A regional agricultural service runs trial vineyards and lends machines to small growers who can no longer find seasonal hands. By open tender it seeks a driverless, battery-electric, four-wheeled carrier that takes crates along the rows and mows the alleys with its own mower. People work beside it, so it must stop on touch, or by hand at either end. It stands outdoors all year. Growers' own workshops repair it, so a failed drive must come out whole with hand tools.

The maker builds farm machinery. It has two welders, no jig for a whole frame, and €20,000 for special tooling.

| Need | Target or limit |
|---|---|
| Volume | 200 a year |
| Works cost | €25,000 |
| Payload | 680 kg |
| Load bed | at least 1.1 x 1.1 m, at most 650 mm high |
| Width; height | at most 1.35 m; 1.7 m |
| Length with mower | at most 2.9 m |
| Empty mass with mower | at most 750 kg |
| Speed | at least 2.2 m/s |
| Slope, fully laden | climb and hold 20° |
| Mown width | at least 1.05 m |
| Cut height | 60 to 135 mm |
| Mower follows ground | 12° up and down |
| Blades at rest after a stop | within 5 s |
| Battery; rated power | 51.2 V; at most 9.4 kW |
| Recharge, 230 V 16 A socket | within 12 h |
| Electrical protection | IP65 |
| Wheels from the buyer's stock | tyre 457 x 216, 10 in rim, four 1/2-20 studs on 101.6 mm |
| Tow tongue, front and rear | 50.8 mm square, 15.9 mm pin |
| Operator screen | VESA 75 |

**Design reasoning**

## What the slope and the turn ask

I size at the limits: 750 + 680 = 1,430 kg, or 14.0 kN.

- Climbing 20° on grass, rolling resistance 0.08: 14.03 x (0.342 + 0.075) = 5.85 kN, or 334 N m a wheel at 228.5 mm radius.
- Standing on 20°: 4.8 kN.
- One wheel: 3.5 kN down and, in a sliding turn at 0.7 grip, 2.45 kN sideways.

## Steering, gearing and blades

| Choice | Option | At the limits | Verdict |
|---|---|---|---|
| Steering | steered wheels | at 35° lock a tyre reaches 207 mm inward of its centre, to 295 from the middle; the body wall stands at 312 | loses |
| | skid steer | a spot turn on grass (0.5) asks 14.0 x 0.5 x 390/502 = 5.4 kN, with rolling resistance 6.6, of 6.7 at peak: to be tested | taken |
| Wheel drive | motor direct in the rim | 14.4 N m x (200/115)² = 44 N m | loses |
| | one gear stage | 17 teeth against 475, 740 mm across | loses |
| | two helical stages | 27.9:1 on 101 mm centres | taken |
| Mower | one blade of 1.05 m | shell 316 mm longer, machine 2.91 m | loses |
| | three blades, staggered | shell 762 mm long | taken |

The mower can't go between the axles: 780 mm wheelbase less a 457 mm tyre leaves 323 mm. It is drawn behind.

## The wheel drive

The stages are 17:113 at module 1.5 and 15:63 at module 2.5. Both have the same centres, so the motor lies in line with the axle, inside the body, and the gear case stands outside the wall.

| Link in the path | Needed | Given |
|---|---|---|
| Motor and gears, peak | 334 N m | 14.4 x 27.9 x 0.95 = 382 N m |
| Slow gear teeth | 382 / 0.0815 = 4.7 kN; over 28 x 2.5, times a form factor of about 3: 200 MPa | case-hardened 16MnCr5, about 430 MPa |
| Axle, 34 mm, where the hub's key seat begins | 193 + 560 N m over 3,230 mm³: 233 MPa | tempered 42CrMo4, yield about 650 MPa; fatigue at the key seat's notch must still be worked out |
| Outer taper bearing 30207 | 19 kN, load centres about 50 apart | about 55 kN static |
| Brakes | 4.8 kN | 4 x 20 x 27.9 / 0.2285 = 9.8 kN |

Both bearing cups and the seal sit in one straight bore, each cup against a circlip, so one set-up cuts them in line. The case is sand-cast aluminium. At 800 a year a die-cast one would be cheaper each, but I expect its die to use up the tooling money.

The 138 mm motor passes a 140 mm hole in the plate behind the wall. With the wheel off and the leads unplugged under deck and lid, six M10 bolts release a whole drive.

## Batteries low, crates above

Two 51.2 V, 100 Ah batteries lie on the floor between the motors. Most of the electrics stand on an aluminium shelf above them, under a sealed lid.

The deck is 3 mm steel on three 50 mm tubes. At 680 kg spread evenly, the 370 mm clear span sees 0.0043 x 370² / 8 / 1.5 = 49 MPa. The tubes bear on the side walls through the lid, and torque tubes at the end members hold the deck's corners.

A skid-steered machine also swings sideways, which contact edges at its ends alone wouldn't feel. So one lines each side of the deck too, which makes it 1,219 + 2 x 36 = 1,291 mm wide.

Without a jig for the whole frame, the body and the two end members are separate weldments. Shims, 12 mm holes for M10 bolts and 30 mm slots in the deck take up what they differ by.

An arch of 50.8 mm tube lifts lidar, antennas and beacon over the load. A push of 500 N at its top puts 220 N m into each leg, 27 MPa in the plain tube.

## A mower that follows the ground

Blade circles of 456 mm overlap by 88 mm across the cut, yet their axes stand 462 mm apart, so the knives never meet. Each blade has its own 1.8 kW motor (4.5 N m at 3,800 rpm), which saves belts.

Two arms pivot behind the body, and two castors carry the tail. An M16 screw on each side sets the front height, and spacers on the castor stems set the rear: five heights, 25.4 mm apart. Turnbuckles set the castors' rake. Swung up, the mower would bare its knives, so a switch on one arm brakes them beyond 6°.

## Pieces

| Family | Material | Process |
|---|---|---|
| Body walls, deck, end members, mower shell | mostly S235, 2 to 10 mm | mostly laser and folding; welding, powder coating |
| Guide and hitch plates | S355, 10 mm | laser |
| Frame tubes, arch | S235 tube | sawing; mandrel bending |
| Body lid | aluminium 5052 | laser |
| Gear case | aluminium A356 | sand casting, milling |
| Motor plate, housing, end shield | aluminium 6061 | laser or turning, milling |
| Gears and pinion shafts | 16MnCr5 | turning, hobbing, hardening, grinding |
| Axle; hubs | 42CrMo4; C45 | turning |
| Castor fork; stem | S355 | U die; turning |
| Knives | wear steel 450 HB | laser, folding, grinding |

Wheels, blade motors, the wheel motors' stators and rotors, brakes, controllers, batteries, sensors and turnbuckles are bought. Most sheet pieces need no tool of their own, which serves the cost aim.

## Current and signals

The blades draw about 5,400 / 51.2 / 0.9 = 117 A, so the mower has a 28 mm feed of 2 x 50 mm² on a latching plug. It hangs in a loop that lets the mower rise. The wheel motors' leads are 18 mm thick. The arch's cables run down inside its legs, then through the torque tubes into sealed entries. Stop buttons at both ends, and contact edges there and along the deck's sides, open a two-channel relay, which brakes wheels and blades before the contactors drop.

## Building and reaching it

The drives are built on the bench and bolted into the welded body. Batteries, shelf, panels, hitch, end members and arch follow. The cables are laid before entries, hatch, lid and deck close the body. Wheels and mower come last. In service, a hatch in the side wall opens to the carrier's fuses, and four screws and the plugs of its two side edges free the deck.

## Check against the brief

| Target | Verdict |
|---|---|
| Volume | the processes suit 200 a year; the two welders' hours are not worked out |
| Stop on touch or by hand | by hand: met at the front, and at the rear with the mower off; with it on, the rear button can be reached only from beside the machine; on touch: missed at the sides of the four corners, and at the mower's sides and tail |
| Drive out whole | met: deck, lid, wheel, leads and six bolts |
| Works cost | not costed; sheet without tools, sand casting and bought wheels serve it |
| Tooling | not costed; casting patterns and one U die are the main special tools |
| Payload 680 kg | met by calculation, spread evenly: 49 MPa in the deck, about 10 in its tubes' overhangs, of 235 |
| Load bed | met: 1,219 x 1,266 mm, 578 high |
| Width | met: 1,310 mm even with both castors turned outward |
| Height; length | met: 1,540 mm; 2.60 m |
| Mass | met: 629 kg |
| Speed | met: 107 rpm, 2.57 m/s |
| Slope 20° | holding met, 9.8 kN; a lasting climb missed: the peak pull of 6.7 kN is enough, but 5.9 kN is 4.5 times the lasting one; how long the motors stand it is to be tested |
| Mown width; cut height | met: 1,192 mm; 51 to 152 mm |
| Ground following | missed upward while mowing: the blades stop beyond 6°; the mower itself swings 28° up, 15° down |
| Blade stop | to be tested; estimate 2.4 s |
| Voltage; power | voltage met: 51.2 V; power met only with the motors rated at their shafts: 4 x 0.9 + 3 x 1.8 + 0.3 = 9.3 kW. The battery gives 10.3 kW; if the buyer means that, the controllers must cap it |
| Recharge | met: 180 Ah at 20 A, 9 h to 90% |
| Outdoors all year | missed in frost: LiFePO4 cells mustn't be charged below 0 °C, so the batteries need heaters, which the model lacks; rust protection is to be tested |
| IP65 | to be tested on the joined boxes and hoods |
| Wheels, tongue, screen | met: tyre 457 x 216, studs on 101.6 mm; receivers 51.5 mm inside, pin holes 16.5 mm; VESA 75; the rear receiver is free only with the mower off |

What I accept or leave open:

- **Endurance** at full power is 10.2 x 0.9 / (9.0 / 0.9 + 0.3) = 0.9 hours.
- **Dry paving:** at a grip of 0.7, a fully laden spot turn would ask 14.0 x 0.7 x 390/502 = 7.6 kN, more than the drives give. I ask the buyer whether it must; if so, they need more torque.
- **No suspension:** on rough ground only the tyres even out the wheel loads. If two diagonal wheels carry all, axle and bearing see double, 466 MPa and 38 kN: below yield and static rating, but the axle's fatigue sum must count it.
- **The lid's seal** lies in the payload's path and may settle, so 1.6 mm metal packers beside a narrower seal must carry the load; they aren't drawn yet.
- **The arch's feet** may see about 175 MPa under the same 500 N, an estimate to be tested.
- **The mower's feed** may have only some 12 mm to spare at the highest position, an estimate to be tested.

Still to be done. The model that follows shows none of it, and its release waits for all four, and for the battery heaters, lid packers, costs, welders' hours, sums and tests left open above:

1. **Stop at the corners and the mower:** the side edges end with the deck, which leaves 746 - 630 = 116 mm bare at each corner. Contact edges must line these too, and the mower's sides and tail. The tail needs a stop button as well. Two things have to be worked out: how the tail's edge stands clear of the swivelling castors, and how its signals reach the relay, as CAN and the stop channels fill the six signal pins of the mower's plug.
2. **Contact edges** protect only at a crawl. From full speed, 6.7 kN slow 1,430 kg at 4.7 m/s², and stopping takes 2.57² / (2 x 4.7) = 0.70 m, so lidar and cameras must slow the machine first. These have no safety rating, so safety-rated scanners must take over that task all round; their reach has to be worked out for a stop down 20°, and their price weighs on the €25,000.
3. **Ground following:** the arm's switch must let the blades run up to 12°, and a second switch must stop them once the castors leave the ground. The two must come together: with the first alone, a hand could lift the tail 995 x sin 12° = 207 mm over running knives; at today's 6° it is already 104 mm. How the second senses the castors has to be worked out.
4. **Lasting pull** is only 1.3 kN. Laden on grass that climbs about 0.7°; anything steeper draws on the motors' heat reserve, which thermistors watch. At 20° the windings take 4.5² = 20 times their lasting heat, so I ask the buyer how long such a climb lasts; wheel motors with the reserve for it must then replace these, at more mass and cost. Within the 9.4 kW and with the blades running, they climb at 3.6 x 0.95 / 5.85 = 0.58 m/s; whether they fit must still be checked, as only 64 mm are free between each drive's inner end and the tow receiver.

design.py (build123d, millimetres) builds the pieces and their assembly, and ends with product, the parts list, where each made piece names the folder of its shop programs. Its other words: bodies: what moves as one, the first standing still; joins: how the copies of a body hold; joints: a tree, each at 0 in the pose drawn; stops: copies that meet at the end of a range; couples: gears, screws, belts and cables; rolls: how it runs on the floor; cables: drawn only; order: each copy with the way it comes from, and how far; show: about six seconds of the product at work; along: threaded on before the wire is fixed; carries: the load of its use; yearly: how many are made in a year; spec: the ratings, loads, sizes and flows of such a product; drives: what moves each axis; tools: tool points with their payload; tolerances: datums, sizes and fits that matter, by piece. Part 1 of 6:

FILE: design.py
"""Four-wheel skid-steer vineyard carrier with a three-spindle electric mower. x across, -y the arch end, z up."""

import math
from functools import cache

from build123d import *


# ---------------------------------------------------------------- sizes

# Wheels: 18 x 8.5-10 tyres on 10 x 7 in rims, four 1/2-20 studs on 101.6
TYRE_R, TYRE_W, LUGS, LUG_H, LUG_W, LUG_SWEEP = 228.5, 216, 18, 18, 17, 88
RIM_R, RIM_W, RIM_OFFSET, RIM_T, RIM_DISC, RIM_LIP = 127, 178, 38, 3, 5, 16
WHEELBASE, STUD_CIRCLE, STUD_D, STUD_PITCH, STUD_L, STUD_HEAD = 780, 101.6, 12.7, 1.27, 24, (18, 3)
STUD_KNURL, STUD_HOLE = 13.5, 13  # the knurl cuts into its hole
AXLE_Y = WHEELBASE / 2

# Body
PLATE, SHEET, THIN, GASKET_T, SQUEEZE = 5, 3, 2, 2, 0.2
GASKET_GAP = GASKET_T * (1 - SQUEEZE)
EDGE_BREAK = 0.3  # on the cut edges that a hand meets, before coating; they are drawn square
WALL_X, FLOOR_Z, LID_Z, BODY_END, WALL_FLANGE = 312, 115, 523, 565, 35
INNER_X, FLOOR_TOP, BODY_TOP = WALL_X - PLATE, FLOOR_Z + PLATE, LID_Z - GASKET_GAP
FLOOR_END, FLOOR_RISE, FLOOR_LIP = 467, 40, 72
HAND_WAY = (340, 44)  # in each lip, to the hitch pin
HATCH, HATCH_Z, HATCH_LAP, RELEASE_Z, RELEASE_THREAD = (340, 96), 450, 15, 330, 20  # in the right wall, to the fuses; under it the brakes' release socket
EAR_Y, EAR_Z, EAR_HOLE = 607, 402, 26
DRIVE_PLATE_T = 10
BULKHEAD_Y, BULKHEAD_TOP, BULKHEAD_W, BULKHEAD_FLANGE = 285, 385, 540, 42
CROSS_WALL_KNEE, CROSS_WALL_TOP, CROSS_WALL_LEAN = 250, 374, 30  # on the floor's end; it holds the receiver, and shields the inside from vents and hand way
WINDOW_X, WINDOW_TOP = 258, 505
ENTRY_X, ENTRY_Z, ENTRY, ENTRY_R = 255, 489, (62, 40), 8  # where the cables enter the body
ENTRY_FRAME, ENTRY_SCREW_PITCH, ENTRY_PITCH = (94, 50, 17), 78, 20  # a split frame closes each
# Column, row and diameter of each cable in its entry
WAYS_IN = {"camera": (-1, 1, 5), "lamp": (0, 1, 4), "screen": (1, 1, 9), "stop": (-1, -1, 6), "edge": (0, -1, 4), "accessory": (1, -1, 7), "side edge": (1, -1, 4),
           "lidar": (1, 1, 7), "dome antenna": (-1, -1, 4), "flat antenna": (0, -1, 4), "beacon": (1, -1, 4)}
RECEIVER, RECEIVER_WALL, RECEIVER_Z, HITCH_PIN_D, HITCH_PIN_Y = 63.5, 6, 204, 15.9, 530  # takes a 2 in shank
PANEL_X, PANEL_LOW, PANEL_STEP_X, PANEL_STEP_Z, PANEL_LIP, PANEL_LIP_ANGLE = 278, 212, 205, 462, 36, 35
NOTCH_X, NOTCH_Z = 88, 237
VENT_X, VENT_L, VENT_W, VENT_Z, VENT_PITCH, VENTS = 183, 134, 9, 231, 26, 5
FITTING_X, FITTING_Z, FITTING_HOLE, FITTING_PITCH = 236, 412, 54, 64  # charging inlet and isolator
FITTING_FLANGE, FITTING_DEPTH, ISOLATOR_HOLE, ISOLATOR_STUD = 76, 45, 48, 14
SOCKET_X, SOCKET_Z, SOCKET_FLANGE, SOCKET_PITCH, SOCKET_BODY = 228, 430, (76, 58), (60, 46), (64, 28)  # the mower's connector
PLUG, PLUG_ELBOW, PLUG_DROP = (72, 36, 92), 50, 45
TONGUE_X, TONGUE_Z = 148, (411, 488)  # the panel's upper screws

# Deck
DECK_W, DECK_L, DECK_Z, DECK_SKIRT = 1219, 1270, 578, 51
DECK_GAP, END_SKIRT_X, DECK_SLOT, DECK_SLOT_PITCH = 2, 270, 30, (1000, 1196)  # it lifts out between the end beams
SIDE_EDGE_L, SIDE_EDGE_Z, SIDE_EDGE_LEAD = 1260, 549, 490  # the contact edges on its side skirts, and where along y their leads pass the skirt
SUPPORT, SUPPORT_L, SUPPORT_PITCH, TUBE_WALL = 50, 1200, 420, 3

# End members, drawn for the +y end
LENGTH, RAIL_T, RAIL_Y, RAIL_TOP, EDGE_Z, EDGE_H = 1492, 4, 710, 630, 610, 36
BEAM_Y, BEAM_TOP = DECK_L / 2, DECK_Z - RAIL_T
BEAM_FACE, RAIL_BACK = BEAM_Y + PLATE, RAIL_Y - RAIL_T
CORNER, CORNER_WALL, CORNER_LOW, CORNER_BOLT_Z = 60, 4, 475, (497, 535)
CORNER_Y = BEAM_FACE + CORNER / 2
LAMP_X, LAMP_Z, LAMP_PITCH, LAMP_EAR, LEDGE_W, LEDGE_D, LEDGE_Z = 283, 549, 52, 10, 96, 38, 521
HARD_Y = LENGTH / 2 - 24  # all that is rigid stays behind this, so that the safety edge has its stroke
GUARD_Y, GUARD_L, GUARD_ANGLE, GUARD_H, GUARD_Z = 675, 128, 17, 60, 509
CAMERA_L, CAMERA_H, CAMERA_D, LENS_PITCH = 108, 48, 28, 28
TRAY_BOLT_X, TRAY_BOLT_Z, RAIL_SLOT_X = 150, 552, 343
CABLE_HOLE, GUSSET_WAY, CABLE_HOLE_D = (-152, 672), (610, 549), 34
BEAM_WAY_X, BEAM_WAY_Z, BEAM_WAY, BEAM_WAY_R = 508, 550, (22, 32), 10
GUSSET_X = WALL_X + THIN  # shims take up what the two weldments differ by
TORQUE_TUBE_X, TORQUE_TUBE_WAY = (GUSSET_X + PLATE, 602), 36  # behind each beam, from gusset to corner socket: it carries the arch's moment
STOP_X, STOP_Z, STOP_L, STOP_H, STOP_D, STOP_PITCH, STOP_BACK = -262, 661, 140, 60, 40, 100, 674
UPSTAND_LOW, UPSTAND_PITCH, FRONT_UPSTAND_TOP, REAR_UPSTAND_TOP, SHOULDER_Z, KNEE_Z, LEAN = 586, 80, 752, 692, 660, 624, 17
ACCESSORY_X, ACCESSORY_Z = 122, 640

# Arch
ARCH, ARCH_R, ARCH_X, ARCH_TOP, ARCH_BEND = 50.8, 6, 560, 1452, 175
LEG_SET = (CORNER - 2 * CORNER_WALL - ARCH) / 2  # each leg is drawn flat against its socket's back wall
LEG_BOLT_Z, LEG_PLATE = (487, 510), (30, 10, 50)
ARCH_Y, ARCH_MID = LEG_SET - CORNER_Y, ARCH_TOP - ARCH / 2
SADDLE_X, SADDLE_NOSE_X, SADDLE_BACK, SADDLE_NOSE, SADDLE_DROP, SADDLE_ANGLE = 302, 243, 30, -69, 46, 105
RIVET_HEAD, RIVET_NUTS = 0.6, {4: (6, 6.9, 10.5, 5), 5: (7, 7.9, 12.5, 5.5), 8: (11, 12, 17, 8)}  # reduced head: hole, head, length, thread
SADDLE_UNDER = ARCH_TOP + RIVET_HEAD
SADDLE_TOP = SADDLE_UNDER + SHEET
BEACON_TOP, BEACON_Y, BEACON_BASE, ANTENNA_Y, FLAT_ANTENNA_X, DOME_ANTENNA_X = 1540, -22, 24, -39, -163, 150
SCREEN_X, SCREEN_Z, SCREEN_W, SCREEN_H, SCREEN_D, VESA, SCREEN_PLATE_Y = 325, 1301, 198, 130, 42, 75, 16
SCREEN_LEAD_Z, LIDAR_LEAD_X, SENSOR_LEAD_X, LEG_HOLE_Z = 1095, -150, -70, (700, 800)

# Wheel drive
HELIX, BACKLASH = 15, 0.1
FAST_MODULE, MOTOR_TEETH, FAST_TEETH, FAST_Z, FAST_W = 1.5, 17, 113, 23, 18
SLOW_MODULE, PINION_TEETH, SLOW_TEETH, SLOW_Z, SLOW_W, SLOW_SHIFT = 2.5, 15, 63, 54, 28, 0.3
CENTRES = FAST_MODULE * (MOTOR_TEETH + FAST_TEETH) / 2 / math.cos(math.radians(HELIX))  # the same in both stages
RATIO, EFFICIENCY = FAST_TEETH / MOTOR_TEETH * SLOW_TEETH / PINION_TEETH, 0.95
MOTOR_RATED, MOTOR_PEAK, MOTOR_RPM = 2.8, 14.4, 3000
MOTOR_PLATE_T, CASE_R, CASE_WALL, CASE_ROOF, CASE_STEP, CASE_TOP, COUNTER_BOSS, NOSE_END, NOSE_R = 12, 101, 7, 10, 44, 83, 90, 138, 48
LUG_CIRCLE, LUG_R, LUG_SEAT, CASE_DRAFT, CASE_STOCK, CASE_RIBS, DRUM_RIBS = 110, 13, 42.5, 1.5, 2.5, 6, (105, 155, 205, 255)
FLUTE_AT, FLUTE_R, FLUTE_Z, ROOF_FILLET = 87, (6.2, 5.4), (30, 60), 7  # the core hollows each drum rib from behind, so that the roof can feed it
OIL_PORT_R, OIL_PORT, OIL_PITCH = 76, 10, 1
CORD, GROOVE_W, GROOVE_DEEP, MOTOR_RING = 2.5, 3, 2, 110  # O-rings, squeezed by a fifth
CASE_RING_R, MOTOR_RING_R = CASE_R - CASE_WALL / 2, (MOTOR_RING + CORD) / 2
TAPER_BORE, TAPER_OD, TAPER_T, TAPER_CONE, TAPER_CUP = 35, 72, 18.25, 17, 15  # bearing 30207
CIRCLIP_T, CIRCLIP_W, CIRCLIP_GAP, CIRCLIP_GROOVE = 2.5, 6.4, 10, (75, 2.65)  # DIN 472, 72 x 2.5: both cups sit in one straight bore, each against a circlip
INNER_CONE_Z, OUTER_CONE_Z, SEAL_Z, SEAL_D = 71, 127, 129, 50
HUB_D, HUB_BACK, HUB_FACE, HUB_END, HUB_PILOT, HUB_BORE = 130, 140, 152, 194, 62, 34
HUB_CORD, HUB_GROOVE = 5, (42, 6.5)  # an O-ring keeps the oil out of the hub's bore and keyway
SLOW_BORE, FAST_BORE, AXLE_HEAD, AXLE_END, AXLE_THREAD = 38, 24, 35, 231, 24
PRESS, CUP_PRESS, SLIP, END_PLAY = 0.04, 0.05, 0.04, 0.2
BEARING_PRESS = 0.012  # the ball bearings' journals are ground to m5
SHIM = 1  # behind one bearing of each fast shaft; picked from 0.2 to 1.8 for the end play
JOURNAL, INNER_SEAT, OUTER_SEAT = 20, (37, 9), (42, 12)  # bearings 6904 and 6004: outside, width
MOTOR_D, MOTOR_L, MOTOR_SPIGOT, MOTOR_FLOOR, MOTOR_SCREW_R = 138, 120, 60, 24, 45
MOTOR_BEARING, MOTOR_SEAL, MOTOR_SEAL_Z = (35, 55, 10), (35, 47, 7), -5.5  # bore, outside, width; the pinion passes the seal's lip with room to spare
JOURNAL_R, MOTOR_JOURNAL_R = (JOURNAL + BEARING_PRESS) / 2, (MOTOR_BEARING[0] + BEARING_PRESS) / 2
STATOR_D, STATOR_BORE, STATOR_Z, STATOR_L, WINDING, ROTOR_BORE = 115, 66, -38, 50, 12, 32
SHIELD_T, SHIELD_SPIGOT, SHIELD_SCREW_R, SHIELD_SINK = 16, 3, 62.5, (9.5, 6)
MOTOR_LEAD_Z, MOTOR_LEAD_D, ELBOW_SEAT, ELBOW_AXIS, ELBOW_D, ELBOW_L, ELBOW_THREAD = -103, 18, 67, 84, 30, 44, 25
BRAKE_D, BRAKE_L, BRAKE_CIRCLE, BRAKE_THREAD_L, BRAKE_BORE, ENCODER_BORE, ENCODER_PLATE, ENCODER_D = 128, 56, 112, 11.5, 19, 12, 4, 58
BRAKE_Z = -MOTOR_L - SHIELD_T
SLOW_FACE, FAST_FACE = SLOW_Z - SLOW_W / 2, FAST_Z + FAST_W / 2
# Keys to DIN 6885 A: width, height, length, depth in the shaft, shaft, middle
KEYS = {"gear": (10, 8, 28, 5, SLOW_BORE, 55.5), "hub": (10, 8, 50, 5, HUB_BORE, 160), "counter": (8, 7, 16, 4, FAST_BORE, 22.5),
        "brake": (6, 6, 20, 3.5, BRAKE_BORE, BRAKE_Z - 17), "blade": (8, 7, 28, 4, 25, 102)}

# Batteries and electrics
BATTERY_L, BATTERY_W, BATTERY_H, BATTERY_Y, POLE_X, POLE_Y, MAT_T = 520, 269, 220, 141, 228, -60, 3  # plus at +x
BATTERY_Z = FLOOR_TOP + THIN + MAT_T
BATTERY_TOP = BATTERY_Z + BATTERY_H
TRAY_W, TRAY_L, TRAY_H, CLAMP_X, CLAMP_W, CLAMP_H, CLAMP_L = 530, 561, 30, 110, 44, 20, 400
SHELF_W, SHELF_L, SHELF_T, EAR, CONTROLLER_EAR = 530, 860, 6, 6, 7
SHELF_TOP = BULKHEAD_TOP + SHELF_T
LUG_Z = SHELF_TOP + 37
HOUSING_L, HOUSING_W, HOUSING_H, HOUSING_WALL, HOUSING_ROOM, FIN_H, FIN_T, FIN_GAP = 240, 146, 72, 10, 54, 12, 4, 10
PORT_X, PORT_Z, PORT_THREAD, PORT_L, FAN, FAN_PITCH, MODULE_PITCH = (14, 38, 62), (15, 42), 16, 16, 120, 105, 92
BOARD_L, BOARD_W, BOARD_T, BOARD_INSET, STANDOFF = 170, 100, 2.4, 5, 24
PLUG_Y, COMPUTER_PLUG = 42, 74
BAY_UNIT_Z, BAY_UNIT_PITCH, BAY_UNIT_W = 308, (250, 90), 210
CONTROLLER_Y, CONTACTORS, RELAY, HORN, NAVIGATOR, FUSE_BOX = 355, [(-165, 225), (-165, 20)], (157, -165), (185, -280), (-190, -252), (240, -122)
POWER_FUSES, BUSES, PRECHARGE, CHOPPER = (220, 50), [(-160, -126), (-230, -126)], (-165, 280), (-190, -385)
BUS_STUDS, CONTROLLER_STUD, CONTACTOR_STUD, HOOD_T = (-45, -15, 15, 45), (25, -30), 14, 2
# The power fuses stand upright behind the hatch: depth, length and height of their box, its lid, and each row's height and cables at the front and rear end
FUSE_CASE, FUSE_LID, FUSE_LID_LOW, FUSE_LUG_X = (60, 200, 103), 10, 19, -17
FUSE_ROWS = {"main": (37, 12, 12), "charger": (54, 6, 6), "chopper": (70, 9, 6), "mower": (87, 12, 12)}
RESISTOR, RESISTOR_UP, RESISTOR_LEAD_X, RESISTOR_GLAND = (480, 80, 30), 72, 170, 18  # outside the front cross wall, behind the vents

# Mower
SHELL_W, SHELL_L, SHELL_FRONT, SHELL_SIDE, SHELL_TAIL, SHELL_TOP, SHELL_H, SKIRT_T = 1220, 762, 888, 1270, 92, 205, 135, 4
SHELL_BACK, SHELL_UNDER, SKIRT_LOW = SHELL_FRONT + SHELL_L, SHELL_TOP - PLATE, SHELL_TOP - SHELL_H
SPINDLE_X, SPINDLE_Y, MID_SPINDLE_Y, CUT_R = 368, 1130, 1410, 228  # under the shell
RIB_W, RIB_Z, RIB_GAP = 40, 102, 1.5  # inside the skirts, just above the knives
SKIRT_LIP, BAR_EDGE_R = 20, 0.5
STAND_X, STAND_Y, STAND_LUG, STAND_Z, STAND_LOW, STAND_L = 60, 840, (50, 66, 25), 110, 76, 220  # the parking foot
CAP_D, CAP_H, CAP_RIM, SCALLOPS = 180, 33, 14, 6
MOTOR_PLUG_Z, MOTOR_PLUG_SEAT, MOTOR_PLUG_THREAD, MOTOR_PLUG_L, MOTOR_PLUG_ANGLE = 220, 85, 20, (12, 18), 30
BLADE_MOTOR_D, MOTOR_EAR_T, MOTOR_BOLT_R, SEAT_D, SEAT_T = 130, 12, 104, 236, 10  # the motors go in from below, clear of the arms
BAFFLE_R, BAFFLE_ARC, BAFFLE_H = 238, 70, 120
CARRIER_Z, CARRIER_T, CARRIER_W, KNIFE_R, KNIFE_T, KNIFE_EDGE, KNIFE_NECK, KNIFE_BEVEL = 80, 8, 90, 135, 4, 30, 42, 25
WING_X, WING_L, WING_ANGLE, WING_BEND = (38, 74), 26, 25, 10  # lifts the grass and keeps the clippings in the air
BLADE_HUB_D, BLADE_HUB_TOP, BLADE_CUP, BLADE_PILOT, CARRIER_SCREW_R = 90, 120, 12, 40, 32
PIVOT_Y, PIVOT_Z, PIVOT_D, FLOAT_DOWN, FLOAT_UP, HITCH_T, HEAD_T = 665, 225, 20, -15, 28, 10, 8
PAD_L, PAD_T = 60, 10
ARM, ARM_X, ARM_Z, ARM_FRONT, ARM_BACK = 50, 305, 267, 715, 1490
CROSS, CROSS_Y, CROSS_Z, BEAM_AT, BEAM_Z = 40, 722, 195, 1590, 327
FOOT_L, FOOT_H, FOOT_Y, FOOT_PITCH = 110, 52, (970, 1365), 50
POST_Y_PIN, POST_BACK, POST_DEPTH, POST_LOW, POST_WEB, POST_TOP, POST_W = 1468, 1500, 54, 212, 380, 402, ARM + 3 + 2 * PLATE
POST_WINDOW, POST_WINDOW_Z = (20, 20), 232  # narrow enough to stay clear of the bends
LINK_FRONT, LINK_BACK, LINK_PIN, TOMMY_D, TOMMY_L, TOMMY_LEAN = (732, 320), (POST_Y_PIN, 380), 16, 9, 150, 32
LINK_L = math.dist(LINK_FRONT, LINK_BACK)
CASTOR_OUT, CASTOR_ARM_W, CASTOR_ARM_H, SLEEVE_D, SLEEVE_BORE, SLEEVE_L, BUSH_FLANGE = 160, 40, 80, 44, 32, 90, 3.5
CASTOR_X, CASTOR_Y = ARM_X + CASTOR_OUT, POST_BACK + CASTOR_OUT
CASTOR_R, CASTOR_W, TRAIL, SWIVEL, FORK_T, FORK_IN, FORK_TOP, CROWN = 125, 80, 62, -45, 6, 95, 263, 80
STEM_D, STEM_TOP, SPACER_D, SPACER_T, SPACERS, CLIP_WIRE = 25, 525, 38, 12.7, 10, 4
STEM_HEAD = (32, 8)  # under the crown, with a 5 fillet weld all round
NEST_D, NEST_H, NEST_PLAY, SEAT_RING_T = 32, 2, 0.2, 4  # the spacers are open at one side and nest under a closed ring, so they come off with the stem in place
# Cut height: 51, 76, 102, 127 or 152. Each step takes the hitch plates one notch up on their screws, and two spacers from above each sleeve to below it; single spacers trim it.
# With the lock pins moved to the holes under the pivots, the same screws lift the castor frame off its spacers.
HEIGHT_STEP, HEIGHTS, HEIGHT_SET = 2 * SPACER_T, 5, 1
GUIDE_T, GUIDE_BACK, GUIDE_TOP, GUIDE_PLAY = 10, 640, 458, 0.5  # each hitch plate slides between the wall and a guide plate, whose strip behind the slot carries the hanging mower
HITCH_X = INNER_X - GUIDE_PLAY - HITCH_T
GUIDE_X = HITCH_X - GUIDE_PLAY - GUIDE_T
JACK_X, JACK_Y, JACK_D, JACK_L, JACK_TOP, JACK_SEAT, JACK_SEAT_TOP, THIN_NUT = 260, 596, 16, 200, 312, (67, 40, 15), 151, 8  # the height screws
DISC_SPRING, DISC_FREE, DISC_FITTED = (31.5, 16.3, 0.8), 1.85, 1.45  # DIN 2093 C 31.5: its drag keeps a screw as it is set
SLIDE, SLIDE_LEG, SLIDE_NUT, SLIDE_BOLT_Z = (55, 32, 100), 12.5, 16, (40, 88)  # the nut, whose leg runs in the guide's slot
SLIDE_Z = JACK_SEAT_TOP + 2 * THIN_NUT + HEIGHT_SET * HEIGHT_STEP
HEIGHT_DOWN, HEIGHT_UP, HITCH_TOP = -HEIGHT_SET * HEIGHT_STEP, JACK_TOP - SLIDE_NUT - SLIDE_Z, SLIDE_Z + SLIDE[2] + 6
LOCK_HOLE, STOW_HOLE, LOCK_LEAD = (PIVOT_Y, 172), (785, 214), 0.5  # the pins lock the float so many degrees up, which makes up for their play
SWITCH_Y, SWITCH_Z, SWITCH_D, SWITCH_L, SWITCH_GAP, SWITCH_OFF = 680, 140, 18, 70, 5, 6  # the float switch leaves its vane when the mower swings up so many degrees
SPACERS_BELOW = 2 * HEIGHT_SET
SLEEVE_Z = FORK_TOP + SPACERS_BELOW * SPACER_T + SEAT_RING_T + BUSH_FLANGE
SLEEVE_TOP = SLEEVE_Z + SLEEVE_L
STACK_Z = SLEEVE_TOP + BUSH_FLANGE + END_PLAY
STACK_TOP = STACK_Z + (SPACERS - SPACERS_BELOW) * SPACER_T
CLIP_Z = STACK_TOP + SEAT_RING_T + CLIP_WIRE / 2 + 0.3  # room for the spacers' scatter
BOX_X, BOX_FRONT, BOX_SIDE, BOX_TAIL, BOX_BACK, BOX_TOP, LID_DROP, GLAND_Z, GLAND_D, FEED_GLAND_D, SWITCH_GLAND_D = 175, 930, 1195, 88, 1300, 345, 20, 250, 25, 40, 16
BLADE_CONTROLLER_Y, BLADE_CONTROLLER_PITCH, FUSE_BLOCK = 1015, 108, (-70, 1200)  # the motors' cables turn into the controllers' backs

# Screws: pitch, clearance hole; across flats, head and nut heights
PITCH = {3: 0.5, 4: 0.7, 5: 0.8, 6: 1, 8: 1.25, 10: 1.5, 12: 1.75, 16: 2, 20: 2.5, 24: 3}
CLEAR = {3: 3.4, 4: 4.5, 5: 5.5, 6: 6.6, 8: 9, 10: 11, 12: 13.5, 16: 16.5}
HEXAGON = {4: (7, 2.8, 3.2, 5), 5: (8, 3.5, 4.7, 6.2), 8: (13, 5.3, 6.8, 9.2), 10: (16, 6.4, 8.4, 11.4), 12: (18, 7.5, 10.8, 14.4), 16: (24, 10, 14.8, 19.6), 20: (30, 12.5, 18, 24), 24: (36, 15, 21.5, 28.7)}
CAP_HEAD = {3: (5.5, 2.5), 4: (7, 3), 5: (8.5, 4), 6: (10, 5), 8: (13, 6), 10: (16, 8)}
BUTTON_HEAD = {3: (5.7, 1.65, 2), 4: (7.6, 2.2, 2.5), 5: (9.5, 2.75, 3), 8: (14, 4.4, 5)}

# ---------------------------------------------------------------- tools of the drawing

X, Y, Z = Vector(1, 0, 0), Vector(0, 1, 0), Vector(0, 0, 1)
UP, DOWN = (Align.CENTER, Align.CENTER, Align.MIN), (Align.CENTER, Align.CENTER, Align.MAX)
CUT, HERE, HALF_TURN, FLIP, SIDES = Mode.SUBTRACT, Location(), Rot(0, 0, 180), Rot(180, 0, 0), (1, -1)
side_view, level = Plane.YZ.offset, Plane.XY.offset


def end_view(y):
    """Sketch in x and z; a negative amount extrudes toward +y."""
    return Plane.XZ.offset(-y)


def polar(r, angle, centre=(0, 0)):
    return centre[0] + r * math.cos(math.radians(angle)), centre[1] + r * math.sin(math.radians(angle))


def facing(way, *points):
    """Places whose z axis points that way: for a screw, the face under its head and the way the head looks."""
    return [Location(Plane(origin=point, z_dir=way)) for point in points]


def each(frames, places):
    return [frame * place for frame in frames for place in places]


def grid(dx, dy, z=0):
    return [Pos(i * dx / 2, j * dy / 2, z) for i in SIDES for j in SIDES]


def ring_of(count, r, z, start=0):
    return [Pos(*polar(r, start + 360 * k / count), z) for k in range(count)]


def mirrored(half):
    """An outline from its right half."""
    return [*half, *[(-p[0], *p[1:]) for p in reversed(half)]]


def outline(points, radius=0):
    """A face through its corners; a third number is that corner's own radius."""
    with BuildSketch() as face:
        Polygon(*[p[:2] for p in points], align=None)
        for p in points:
            if r := p[2] if len(p) > 2 else radius:
                fillet(face.vertices().sort_by_distance((p[0], p[1], 0))[0], r)
    return face.sketch


def shifted(points, by):
    """An open line moved to its left."""
    ways = [(Vector(*b) - Vector(*a)).normalized() for a, b in zip(points, points[1:])]
    moved = [Vector(*p) + Z.cross(a + b) * (by / (1 + a.dot(b))) for p, a, b in zip(points, ways[:1] + ways, ways + ways[-1:])]
    return [(p.X, p.Y) for p in moved]


def strip(points, t, r=None):
    """Section of a folded sheet that lies to the left of that face."""
    r, ways = r or t, [Vector(*b) - Vector(*a) for a, b in zip(points, points[1:])]
    radii = [(0, 0), *[(r + t, r) if a.cross(b).Z > 0 else (r, r + t) for a, b in zip(ways, ways[1:])], (0, 0)]
    right, left = ([(*p, pair[k]) for p, pair in zip(face, radii)] for k, face in enumerate((points, shifted(points, t))))
    return outline(right + left[::-1])


def flange(start, end, out, inside, t, flat, angle=90, taper=(0, 0), corner=0, r=None):
    """Adds a bend of inner radius r, or t, and its flange to an edge of the sheet's inside face."""
    start, along = Vector(start), Vector(end) - Vector(start)
    root = Face(Wire.make_polygon([start, start + along, start + along - inside * t, start - inside * t]))
    axis = Axis(start + inside * (r or t), out.cross(inside))
    add(Solid.revolve(root, angle, axis))
    if flat:
        shape = outline([(0, 0), (along.length, 0), (along.length - taper[1], flat, corner), (taper[0], flat, corner)])
        leaf = Solid.extrude((Plane(start, along, along.cross(out)) * shape).face(), -inside * t)
        add(leaf.rotate(axis, angle))


def drill(places, d, depth):
    with Locations(*places):
        Cylinder(d / 2, depth, align=DOWN, mode=CUT)


def tap(places, d, depth):
    """A blind thread, with its core hole three pitches deeper."""
    drill(places, d, depth)
    drill(places, d - PITCH[d], depth + 3 * PITCH[d])


def sunk(places, by):
    return [place * Pos(0, 0, -by) for place in places]


def broken(profile):
    """A turned profile with its chamfers: a third number is the chamfer at that corner."""
    points = []
    for before, p, after in zip(profile[-1:] + profile, profile, profile[1:] + profile[:1]):
        steps = [Vector(*p[:2]) + (Vector(*q[:2]) - Vector(*p[:2])).normalized() * p[2] for q in (before, after)] if len(p) > 2 else [Vector(*p)]
        points += [(round(q.X, 4), round(q.Y, 4)) for q in steps]
    return points


def turn(profile, mode=Mode.ADD):
    """Revolves radii and heights about z."""
    revolve(Plane.XZ * outline(broken(profile)), Axis.Z, mode=mode)


def block(size, at=(0, 0, 0), radius=0, mode=Mode.ADD):
    """A box that stands on that point, with round upright edges."""
    with BuildSketch(Plane(at)) as plan:
        RectangleRounded(*size[:2], radius) if radius else Rectangle(*size[:2])
    extrude(plan.sketch, amount=size[2], mode=mode)


def boss(d, low, high, at=(0, 0), mode=Mode.ADD):
    with Locations((*at, low)):
        Cylinder(d / 2, high - low, align=UP, mode=mode)


def tube_section(w, h, wall, r=None):
    r = r or wall + 2
    with BuildSketch() as section:
        RectangleRounded(w, h, r)
        RectangleRounded(w - 2 * wall, h - 2 * wall, r - wall, mode=CUT)
    return section.sketch


def slots(centres, length, width, angle=0):
    with BuildSketch() as cuts:
        with Locations(*centres):
            SlotOverall(length, width, rotation=angle)
    return cuts.sketch


def openings(centres, size, radius):
    with BuildSketch() as cuts:
        with Locations(*centres):
            RectangleRounded(*size, radius)
    return cuts.sketch


def key_place(name):
    """The floor of a key's seat, on the +x side of its shaft."""
    _, _, _, deep, shaft, z = KEYS[name]
    return Pos(shaft / 2 - deep, 0, z)


def key_seat(name):
    width, height, length = KEYS[name][:3]
    extrude(key_place(name) * (Plane.YZ * slots([(0, 0)], length, width, 90)), amount=height, mode=CUT)


def keyway_top(name):
    _, height, _, deep, shaft, _ = KEYS[name]
    return shaft / 2 - deep + height + 0.3


def keyway(name, low, high):
    block((keyway_top(name), KEYS[name][0], high - low), (keyway_top(name) / 2, 0, low), mode=CUT)


def tip_radius(module, teeth, shift=0):
    return module * (teeth / math.cos(math.radians(HELIX)) / 2 + 1 + shift)


def helical_teeth(module, teeth, shift, hand, middle, width):
    """A toothed cylinder, 20 degrees pressure angle; half way up, a tooth points along +x."""
    beta, normal = math.radians(HELIX), math.radians(20)
    pitch, alpha = module * teeth / math.cos(beta) / 2, math.atan(math.tan(normal) / math.cos(beta))
    base, tip, root = pitch * math.cos(alpha), tip_radius(module, teeth, shift), pitch - module * (1.25 - shift)
    thick = (math.pi / 2 + 2 * shift * math.tan(normal) - BACKLASH / module) / teeth + math.tan(alpha) - alpha

    def half(r):  # half the tooth's angle at that radius
        roll = math.acos(min(base / r, 1))
        return math.degrees(thick - math.tan(roll) + roll)

    form, step, twist = root + 0.3 * module, 360 / teeth, hand * math.degrees(width * math.tan(beta) / pitch)
    flank = [(root, min(half(form) + math.degrees(0.25 * module / root), 0.48 * step))] + [(r, half(r)) for r in (form + (tip - form) * f for f in (0, 0.12, 0.3, 0.6, 1))]
    edges = []
    for k in range(teeth):
        at = k * step - twist / 2
        rise, fall = ([Vector(*polar(r, at + way * a)) for r, a in flank] for way in (-1, 1))
        edges += [Edge.make_spline(rise), Edge.make_three_point_arc(rise[-1], polar(tip, at), fall[-1]), Edge.make_spline(fall[::-1]),
                  Edge.make_line(fall[0], polar(root, at + step - flank[0][1]))]
    return Solid.extrude_linear_with_rotation(Face(Wire(edges)), (0, 0, 0), (0, 0, width), twist).moved(Pos(0, 0, middle - width / 2))


# ---------------------------------------------------------------- where the fasteners sit

ENDS = [HALF_TURN, HERE]  # the arch end, the mower end
DRIVES = [Location(Plane((i * WALL_X, j * AXLE_Y, TYRE_R), -j * Y, i * X)) for j in (-1, 1) for i in (-1, 1)]
UPRIGHT = [drive * turn_by for drive, turn_by in zip(DRIVES, (HALF_TURN, HERE, HERE, HALF_TURN))]  # each motor stands with its lead on top
WHEEL_NAMES = ["front left", "front right", "rear left", "rear right"]  # as seen from the arch end: left is -x
COUNTER = Pos(CENTRES, 0, 0)

CASE_LUGS = [polar(LUG_CIRCLE, a) for a in (130, 180, 230)] + [polar(LUG_CIRCLE, a, (CENTRES, 0)) for a in (-50, 0, 50)]
CASE_SCREWS = [(25, j * 106) for j in SIDES]
CASE_DOWELS, DOWEL_SLIP = [(60, 106), (76, -106)], 6.05  # unequal, so that the case fits one way only
MOTOR_SCREWS = ring_of(4, MOTOR_SCREW_R, MOTOR_PLATE_T - 6.5, 45)
SHIELD_SCREWS = [p * FLIP for p in ring_of(4, SHIELD_SCREW_R, BRAKE_Z + SHIELD_SINK[1], 45)]
BRAKE_SCREWS = [p * FLIP for p in ring_of(3, BRAKE_CIRCLE / 2, BRAKE_Z - BRAKE_L - ENCODER_PLATE)]
ELBOW = Pos(0, ELBOW_SEAT, MOTOR_LEAD_Z) * Rot(-90, 0, 0)
OIL_PORTS = [Pos(*polar(OIL_PORT_R, a), CASE_TOP) for a in (120, 180, 240)]  # the highest fills and breathes, the middle one shows the level, the lowest drains
STUDS = ring_of(4, STUD_CIRCLE / 2, HUB_FACE, 45)

DRIVE_HOLES = [(AXLE_Y - x, TYRE_R + y) for x, y in CASE_LUGS]
GUSSET_HOLES = [(538, 385), (538, 440), (498, 470)]
JACKS = [Pos(i * JACK_X, JACK_Y, 0) * turn_by for i, turn_by in zip(SIDES, (HERE, HALF_TURN))]  # x runs outward
SLIDE_FACE = HITCH_X - JACK_X
SLIDE_BOLTS = facing(-X, *[(SLIDE_FACE - SLIDE_LEG, 0, z) for z in SLIDE_BOLT_Z])
HATCH_X = WALL_X + GASKET_GAP
HATCH_SCREWS = facing(X, *[(HATCH_X + THIN, j * (HATCH[0] + HATCH_LAP) / 2, HATCH_Z + k * (HATCH[1] + HATCH_LAP) / 2) for j in (-1, 0, 1) for k in SIDES])
RELEASE_SOCKET = facing(X, (WALL_X, 0, RELEASE_Z))
LID_SCREWS = [Pos(i * (INNER_X - 20), y, LID_Z + THIN) for i in SIDES for y in (-520, -210, 210, 520)]
PANEL_SCREWS = facing(Y, *[(i * x, BODY_END + SHEET, z) for i in SIDES for x, z in ((268, 235), (268, 365), (102, 228), *[(TONGUE_X, z) for z in TONGUE_Z])])
INLET_SCREWS, ISOLATOR_SCREWS = (facing(Y, *[(-FITTING_X + p.position.X, BODY_END + SHEET + EAR, FITTING_Z + p.position.Y) for p in pattern])
                                 for pattern in (grid(FITTING_PITCH, FITTING_PITCH), ring_of(3, FITTING_PITCH / 2, 0, 30)))
SOCKET_SCREWS = facing(Y, *[(SOCKET_X + p.position.X, BODY_END + SHEET + EAR, SOCKET_Z + p.position.Y) for p in grid(*SOCKET_PITCH)])
# Each entry's end, its side as drawn for the +y end, and its cables
ENTRIES = {"Front left entry": (HALF_TURN, 1, ("camera", "lamp", "lidar", "beacon", "flat antenna", "dome antenna")),
           "Front right entry": (HALF_TURN, -1, ("camera", "lamp", "screen", "stop", "edge", "accessory")),
           "Rear left entry": (HERE, -1, ("camera", "lamp", "stop", "edge", "side edge")), "Rear right entry": (HERE, 1, ("camera", "lamp", "side edge"))}
ENTRY_SCREWS = facing(Y, *[(i * ENTRY_X + k * ENTRY_SCREW_PITCH / 2, BODY_END + ENTRY_FRAME[2], ENTRY_Z) for i in SIDES for k in SIDES])
RESISTOR_SEAT = Pos(0, FLOOR_END, CROSS_WALL_KNEE) * Rot(-CROSS_WALL_LEAN, 0, 0) * Pos(0, 0, RESISTOR_UP) * Rot(-90, 0, 0)
RESISTOR_SCREWS = grid(RESISTOR[0] - 20, RESISTOR[1] - 40, SHEET)
BAY_SCREWS = facing(Y, *[(p.position.X, BULKHEAD_Y + PLATE + EAR, BAY_UNIT_Z + p.position.Y) for p in grid(*BAY_UNIT_PITCH)])
FLOOR_DRAINS = grid(560, 840, FLOOR_TOP)
CLAMP_BOLTS, CLAMP_BOLT_L = [Pos(i * CLAMP_X, 0, FLOOR_Z) * FLIP for i in SIDES], 250
EARTH, TAG_T = Pos(-FITTING_X, BULKHEAD_Y + PLATE, 350) * Rot(-90, 0, 0), 0.8
PANEL_EARTH, STUD_FLANGE = Pos(-100, BODY_END, 395) * Rot(90, 0, 0) * Rot(0, 0, 20), 0.8
SHELF_SCREWS = grid(480, 2 * (BULKHEAD_Y + 27), SHELF_TOP)

DECK_SCREWS = each(ENDS, grid(*DECK_SLOT_PITCH, DECK_Z)[::2])
SIDE_EDGE_SCREWS = facing(-X, *[(DECK_W / 2 - SHEET, j * y, SIDE_EDGE_Z) for j in SIDES for y in (110, 330, 550)])  # clear of the deck's supports
TRAY_BOLTS = facing(Y, *[(i * TRAY_BOLT_X, BEAM_FACE + SHEET, TRAY_BOLT_Z) for i in SIDES])
LAMPS = [Pos(i * LAMP_X, BEAM_FACE, LAMP_Z) * Rot(-90, 0, 0) for i in SIDES]
LAMP_SCREWS = each(LAMPS, [Pos(i * LAMP_PITCH / 2, 0, LAMP_EAR) for i in SIDES])
CAMERAS = [Pos(0, GUARD_Y, GUARD_Z + GUARD_H / 2) * Rot(0, 0, i * GUARD_ANGLE) * Pos(i * GUARD_L / 2, -SHEET, 0) * Rot(-90, 0, 90 - 90 * i) for i in SIDES]
CAMERA_SCREWS = grid(88, 36, SHEET)
EDGE_SCREWS = facing(-Y, *[(x, RAIL_BACK, EDGE_Z) for x in (-597, -420, 240, 420, 597)])
UPSTAND_SCREWS = facing(-Y, *[(i * UPSTAND_PITCH / 2, RAIL_BACK - SHEET, EDGE_Z) for i in SIDES])
STOP_PLATE_SCREWS = facing(-Y, *[(STOP_X + i * STOP_PITCH / 2, RAIL_BACK - SHEET, EDGE_Z) for i in SIDES])
STOP_BOX = Pos(STOP_X, STOP_BACK, STOP_Z) * Rot(-90, 0, 0)
STOP_BOX_SCREWS = [Pos(i * STOP_PITCH / 2, -12, -SHEET) * FLIP for i in SIDES]
ACCESSORY = Pos(ACCESSORY_X, RAIL_BACK - SHEET, ACCESSORY_Z) * Rot(90, 0, 0)
ACCESSORY_SCREWS = [Pos(i * 14, 0, 24) for i in SIDES]

ARCH_FRAME = Pos(0, ARCH_Y, 0)
ARCH_BOLTS = [p for i in SIDES for p in facing(i * X, *[(i * (ARCH_X + CORNER / 2), 0, z) for z in CORNER_BOLT_Z])]
LEG_BOLTS = facing(Y, *[(i * ARCH_X, ARCH / 2 + CORNER_WALL, z) for i in SIDES for z in LEG_BOLT_Z])
SADDLE_SCREWS = [Pos(i * x, y, SADDLE_TOP) for i in SIDES for x, y in ((278, 0), (215, 9))]
BEACON = Pos(0, BEACON_Y, SADDLE_TOP)
BEACON_SCREWS = [Pos(i * 54, -14, 4) for i in SIDES]
ANTENNAS = [Pos(x, ANTENNA_Y, SADDLE_TOP) for x in (FLAT_ANTENNA_X, DOME_ANTENNA_X)]
LIDAR = Pos(0, 0, ARCH_TOP - ARCH) * FLIP
LIDAR_SCREWS = grid(82, 26, 4)
SCREEN = Pos(SCREEN_X, SCREEN_PLATE_Y, SCREEN_Z) * Rot(90, 0, 0)
SCREEN_SCREWS = [p * FLIP for p in grid(VESA, VESA, -SHEET)]

HOUSING = Pos(0, 0, SHELF_TOP + GASKET_GAP)
HOUSING_SCREWS = [Pos(x, j * (HOUSING_W - HOUSING_WALL) / 2, HOUSING_H) for x in (-100, 0, 100) for j in SIDES]
# The computer's sockets, one for each cable: x, end and row. The lower row leads to the board, the upper to the module.
# Each kind has its own coding to IEC 61076-2, so that no plug fits another kind's socket: its poles, and where its keys stand
SOCKET_KINDS = {"Power socket": ([(PORT_X[2], 1, 0)], 4, (0, 180)),
                "CAN socket": ([(-PORT_X[0], -1, 0), (-PORT_X[0], 1, 0), (PORT_X[0], 1, 0)], 5, (0,)),
                "Load socket": ([*[(x, j, 0) for x in (-PORT_X[2], -PORT_X[1], PORT_X[1]) for j in SIDES], (PORT_X[0], -1, 0)], 4, (0, 90)),
                "Signal socket": ([(PORT_X[2], -1, 0)], 8, (0,)),
                "Data socket": ([*[(i * PORT_X[2], j, 1) for j in SIDES for i in SIDES], *[(x, -1, 1) for x in (-PORT_X[1], -PORT_X[0], PORT_X[1])]], 8, (0, 135))}
SOCKETS = {(x, j, row): facing(j * Y, (x, j * HOUSING_W / 2, PORT_Z[row]))[0] for places, *_ in SOCKET_KINDS.values() for x, j, row in places}
PORTS = list(SOCKETS.values())
FAN_SCREWS = grid(FAN_PITCH, FAN_PITCH, HOUSING_H)
MODULE_SCREWS = [p * FLIP for p in grid(MODULE_PITCH, MODULE_PITCH, HOUSING_ROOM)]
BOARD_HOLES = grid(BOARD_L - 2 * BOARD_INSET, BOARD_W - 2 * BOARD_INSET)
ROOF = Pos(0, 0, HOUSING_ROOM) * FLIP  # module and board hang from it, and are wired on the bench
# Units on the shelf: where they stand, and their screws
SHELF_UNITS = {"Traction controller": ([end * Pos(0, CONTROLLER_Y, SHELF_TOP) for end in ENDS], grid(200, 114, CONTROLLER_EAR)),
               "Contactor": ([Pos(*p, SHELF_TOP) for p in CONTACTORS], [Pos(i * 34, 0, EAR) for i in SIDES]),
               "Power fuse box": ([Pos(*POWER_FUSES, SHELF_TOP)], [Pos(x, j * 109, EAR) for x in (0, 17) for j in SIDES]),
               "Brake chopper": ([Pos(*CHOPPER, SHELF_TOP)], [Pos(i * 48, 0, EAR) for i in SIDES]),
               "Precharge resistor": ([Pos(*PRECHARGE, SHELF_TOP)], [Pos(i * 43, 0, EAR) for i in SIDES]),
               "Fuse box": ([Pos(*FUSE_BOX, SHELF_TOP)], [Pos(0, j * 40, EAR) for j in SIDES]),
               "Navigation unit": ([Pos(*NAVIGATOR, SHELF_TOP)], [Pos(i * 52, 0, EAR) for i in SIDES]),
               "Bus bar": ([Pos(*p, SHELF_TOP) for p in BUSES], [Pos(0, j * 70, EAR) for j in SIDES]),
               "Safety relay": ([Pos(*RELAY, SHELF_TOP)], [Pos(0, j * 60, EAR) for j in SIDES]),
               "Horn": ([Pos(*HORN, SHELF_TOP)], [Pos(i * 46, 0, EAR) for i in SIDES])}
UNIT_SCREWS = [p for frames, screws in SHELF_UNITS.values() for p in each(frames, screws)]
# A rubber hood seals every stud: its diameter or plan, its height, and where and which way each cable leaves it, with that cable's diameter
CONTACTOR_WAYS = [((0, j * CONTACTOR_STUD, 8), j * Y, 12) for j in SIDES]
HOODS = {"Pole boot": (32, 20, [((0, 0, 8), X, 12)]), "Link boot": (32, 20, [((0, 0, 8), way, 12) for way in (X, Y)]),
         "Controller hood": ((80, 30), 18, [((i * CONTROLLER_STUD[0], 0, 8), way, 12) for i, way in ((-1, Z), (1, Z), (1, X))]),
         "First contactor hood": (54, 21, [*CONTACTOR_WAYS, *[((0, j * CONTACTOR_STUD, 8), Z, 3) for j in SIDES], ((0, CONTACTOR_STUD, 8), X, 6)]),
         "Second contactor hood": (54, 21, CONTACTOR_WAYS),
         "Plus hood": ((40, 124), 29, [*[((0, y, 17), Z, 12) for y in BUS_STUDS[:3]], ((0, BUS_STUDS[3], 17), Y, 12)]),
         "Minus hood": ((40, 124), 29, [*[((0, y, 17), Z, 12) for y in BUS_STUDS[:2]], *[((0, y, 17), -X, d) for y, d in zip(BUS_STUDS, (6, 6, 12, 12))]]),
         "Isolator hood": (ISOLATOR_HOLE - 2, 21, [((i * ISOLATOR_STUD, 0, 8), Z, 12) for i in SIDES]),
         "Inlet hood": (FITTING_HOLE - 2, 16, [((0, 0, 8), Z, 9), *[((i * 10, -10, 8), Z, 4) for i in SIDES]])}

SPINDLES = [Pos(-SPINDLE_X, SPINDLE_Y, 0), Pos(0, MID_SPINDLE_Y, 0), Pos(SPINDLE_X, SPINDLE_Y, 0) * HALF_TURN]
MOTOR_EAR_Z = SHELL_UNDER - SEAT_T - MOTOR_EAR_T
MOTOR_BOLTS = [p * FLIP for p in ring_of(4, MOTOR_BOLT_R, MOTOR_EAR_Z, 45)]
MOTOR_PLUG = [Pos(MOTOR_PLUG_SEAT, 0, MOTOR_PLUG_Z) * Rot(0, 90, 0)]
MOTOR_PLUG_END = Pos(0, 0, MOTOR_PLUG_L[0]) * Rot(0, -MOTOR_PLUG_ANGLE, 0) * Pos(0, 0, MOTOR_PLUG_L[1])
CARRIER_BOLTS = [Pos(0, j * CARRIER_SCREW_R, CARRIER_Z) * FLIP for j in SIDES]
KNIVES = [turn_by * Pos(KNIFE_R, 0, 0) for turn_by in (HERE, HALF_TURN)]
FEET = [Pos(i * ARM_X, y, SHELL_TOP) for i in SIDES for y in FOOT_Y]
FOOT_BOLTS = [Pos(0, j * FOOT_PITCH / 2, -PLATE) * FLIP for j in SIDES]
CASTORS = [Pos(i * CASTOR_X, CASTOR_Y, 0) for i in SIDES]
FORKS = [c * Rot(0, 0, SWIVEL) for c in CASTORS]
CASTOR_AXLE = Pos(0, TRAIL, CASTOR_R) * Rot(0, 90, 0)
BOX_LINE = [(BOX_X, BOX_FRONT + THIN), (BOX_X, BOX_SIDE), (BOX_TAIL, BOX_BACK)]
GLANDS = (facing(X, (BOX_X, SPINDLE_Y, GLAND_Z)) + facing(-X, (-BOX_X, SPINDLE_Y, GLAND_Z))
          + facing(Vector(BOX_BACK - BOX_SIDE, BOX_X - BOX_TAIL), ((BOX_X + BOX_TAIL) / 2, (BOX_SIDE + BOX_BACK) / 2, GLAND_Z)))
FEED_X, FEED_Z, FEED_D, SWITCH_GLAND_X = -60, 285, 28, 130
FEED_GLAND, SWITCH_GLAND = (facing(-Y, (x, BOX_FRONT, FEED_Z)) for x in (FEED_X, SWITCH_GLAND_X))
PLUG_GLAND = facing(Y, (0, PLUG_DROP, PLUG[2] - PLUG_ELBOW / 2))

LATCHES = [Location(Plane(at, Z.cross(way), way)) for at, way in (((0, BOX_BACK, BOX_TOP), Y), ((BOX_X, 1030, BOX_TOP), X), ((-BOX_X, 1030, BOX_TOP), -X))]
LATCH_SCREWS = [Pos(i * 12, -52, THIN) for i in SIDES]
LATCH_NUTS = each(LATCHES, sunk(LATCH_SCREWS, THIN))
BOX_UNITS = {"Blade controller": ([Pos(k * BLADE_CONTROLLER_PITCH, BLADE_CONTROLLER_Y, SHELL_TOP) for k in (-1, 0, 1)], [Pos(0, j * 67, EAR) for j in SIDES]),
             "Fuse block": ([Pos(*FUSE_BLOCK, SHELL_TOP)], [Pos(i * 62, 0, EAR) for i in SIDES])}
BOX_UNIT_SCREWS = [p for frames, screws in BOX_UNITS.values() for p in each(frames, screws)]


# ---------------------------------------------------------------- body

def motor_way(y, play):
    """The motor's hole, with a slot for its elbow gland; the motor plate covers both."""
    with BuildSketch() as way:
        with Locations((y, TYRE_R)):
            Circle(MOTOR_D / 2 + play)
        add(slots([(y, TYRE_R + ELBOW_AXIS / 2)], ELBOW_AXIS + ELBOW_D + 4, ELBOW_D + 4, 90))
    return way.sketch


def body_wall(rear):
    """Its outside looks along +x, and the mower's end lies that way along y."""
    top, ear = BODY_TOP - 2 * PLATE, EAR_Y + 28
    upper = [(ear, EAR_Z + 22, 30), (590, 478, 20), (BODY_END, top)]
    front, back = [(FLOOR_END + 3, FLOOR_Z), (592, 217, 25), (598, 335, 40), (ear, EAR_Z - 22, 30), *upper], [(ear, FLOOR_Z, 20), *upper]
    with BuildPart() as wall:
        shape = [(rear * y, *more) for y, *more in back] + [(-rear * y, *more) for y, *more in reversed(front)]
        extrude(side_view(-PLATE) * outline(shape[::rear]), amount=PLATE)
        flange((-PLATE, -BODY_END, top), (-PLATE, BODY_END, top), Z, -X, PLATE, WALL_FLANGE - 2 * PLATE)
        for j in SIDES:
            drill(facing(X, (0, j * EAR_Y, EAR_Z)), EAR_HOLE, PLATE)
            extrude(side_view(0) * motor_way(j * AXLE_Y, 2), amount=-PLATE, mode=CUT)
            drill(facing(X, *[(0, j * y, z) for y, z in DRIVE_HOLES + GUSSET_HOLES]), CLEAR[10], PLATE)
        drill([Pos(-WALL_X, 0, -THIN - GASKET_GAP) * p for p in LID_SCREWS if p.position.X > 0], 5, PLATE)
    return wall.part


def make_side_wall():
    return body_wall(-1)


def make_hatch_wall():
    with BuildPart() as wall:
        add(body_wall(1))
        extrude(side_view(0) * openings([(0, HATCH_Z)], HATCH, 20), amount=-PLATE, mode=CUT)
        drill([Pos(-HATCH_X - THIN, 0, 0) * p for p in HATCH_SCREWS], 5, PLATE)
        drill([Pos(-WALL_X, 0, 0) * p for p in RELEASE_SOCKET], RELEASE_THREAD, PLATE)
    return wall.part


def make_hatch():
    with BuildPart() as hatch:
        extrude(side_view(HATCH_X) * openings([(0, HATCH_Z)], [size + 2 * HATCH_LAP for size in HATCH], 8), amount=THIN)
        drill(HATCH_SCREWS, CLEAR[5] + 0.5, THIN)
    return hatch.part


def make_hatch_gasket():
    with BuildPart() as gasket:
        extrude(side_view(WALL_X) * openings([(0, HATCH_Z)], [size + 2 * HATCH_LAP for size in HATCH], 8), amount=GASKET_T)
        extrude(side_view(WALL_X) * openings([(0, HATCH_Z)], HATCH, 20), amount=GASKET_T, mode=CUT)
        drill(HATCH_SCREWS, CLEAR[5] + 0.5, THIN + GASKET_T)
    return gasket.part


def make_guide_plate():
    """The hitch plate's top edge is read against its notches, one for each cut height. Its slot leaves the wall's eye open."""
    low, high = SLIDE_Z + HEIGHT_DOWN - 4, EAR_Z + EAR_HOLE / 2 + 3
    notches = [(GUIDE_BACK - deep, HITCH_TOP + HEIGHT_DOWN + k * HEIGHT_STEP + z) for k in range(HEIGHTS) for deep, z in ((0, -3), (2, 0), (0, 3))]
    with BuildPart() as plate:
        shape = [(BODY_END, JACK_SEAT_TOP), (GUIDE_BACK, JACK_SEAT_TOP, 8), *notches, (GUIDE_BACK, EAR_Z + 28, 30), (604, GUIDE_TOP, 15), (BODY_END, GUIDE_TOP)]
        extrude(side_view(0) * outline(shape), amount=GUIDE_T)
        extrude(side_view(0) * openings([(JACK_Y, (low + high) / 2)], (SLIDE[1] + GUIDE_PLAY, high - low), 4), amount=GUIDE_T, mode=CUT)
    return plate.part


JACK_SEAT_END = INNER_X - JACK_X


def make_screw_seat():
    with BuildPart() as seat:
        block(JACK_SEAT, (JACK_SEAT_END - JACK_SEAT[0] / 2, 0, -JACK_SEAT[2] / 2))
        drill([Pos(0, 0, JACK_SEAT[2] / 2)], JACK_D + 2, JACK_SEAT[2])
    return seat.part


DRIVE_PLATE_WINDOWS = [((255, TYRE_R), 60), ((470, 390), 50)]


def make_drive_plate():
    with BuildPart() as plate:
        shape = [(160, 195), (205, 125), (468, 125), (524, 172), (524, 364), (557, 364), (557, 490), (472, 490), (400, 355), (205, 335), (160, 262)]
        extrude(side_view(0) * outline(shape, 12), amount=DRIVE_PLATE_T)
        extrude(side_view(0) * motor_way(AXLE_Y, 1), amount=DRIVE_PLATE_T, mode=CUT)
        for centre, d in DRIVE_PLATE_WINDOWS:
            drill(facing(-X, (0, *centre)), d, DRIVE_PLATE_T)
        drill(facing(-X, *[(0, *p) for p in DRIVE_HOLES + GUSSET_HOLES]), 10, DRIVE_PLATE_T)
    return plate.part


def make_floor():
    with BuildPart() as floor:
        block((2 * INNER_X, 2 * FLOOR_END, PLATE), (0, 0, FLOOR_Z))
        for j in SIDES:
            flange((-INNER_X, j * FLOOR_END, FLOOR_TOP), (INNER_X, j * FLOOR_END, FLOOR_TOP), j * Y, Z, PLATE, FLOOR_LIP, FLOOR_RISE)
            lip = Pos(0, j * FLOOR_END, FLOOR_TOP + PLATE) * Rot(j * FLOOR_RISE, 0, 0) * Pos(0, j * FLOOR_LIP, -PLATE)
            extrude(lip * openings([(0, 0)], (HAND_WAY[0], 2 * HAND_WAY[1]), 20), amount=-PLATE, mode=CUT)
        for bolt in CLAMP_BOLTS:  # for their square necks
            block((8.5, 8.5, PLATE), bolt.position, mode=CUT)
        drill(FLOOR_DRAINS, 10, PLATE)
    return floor.part
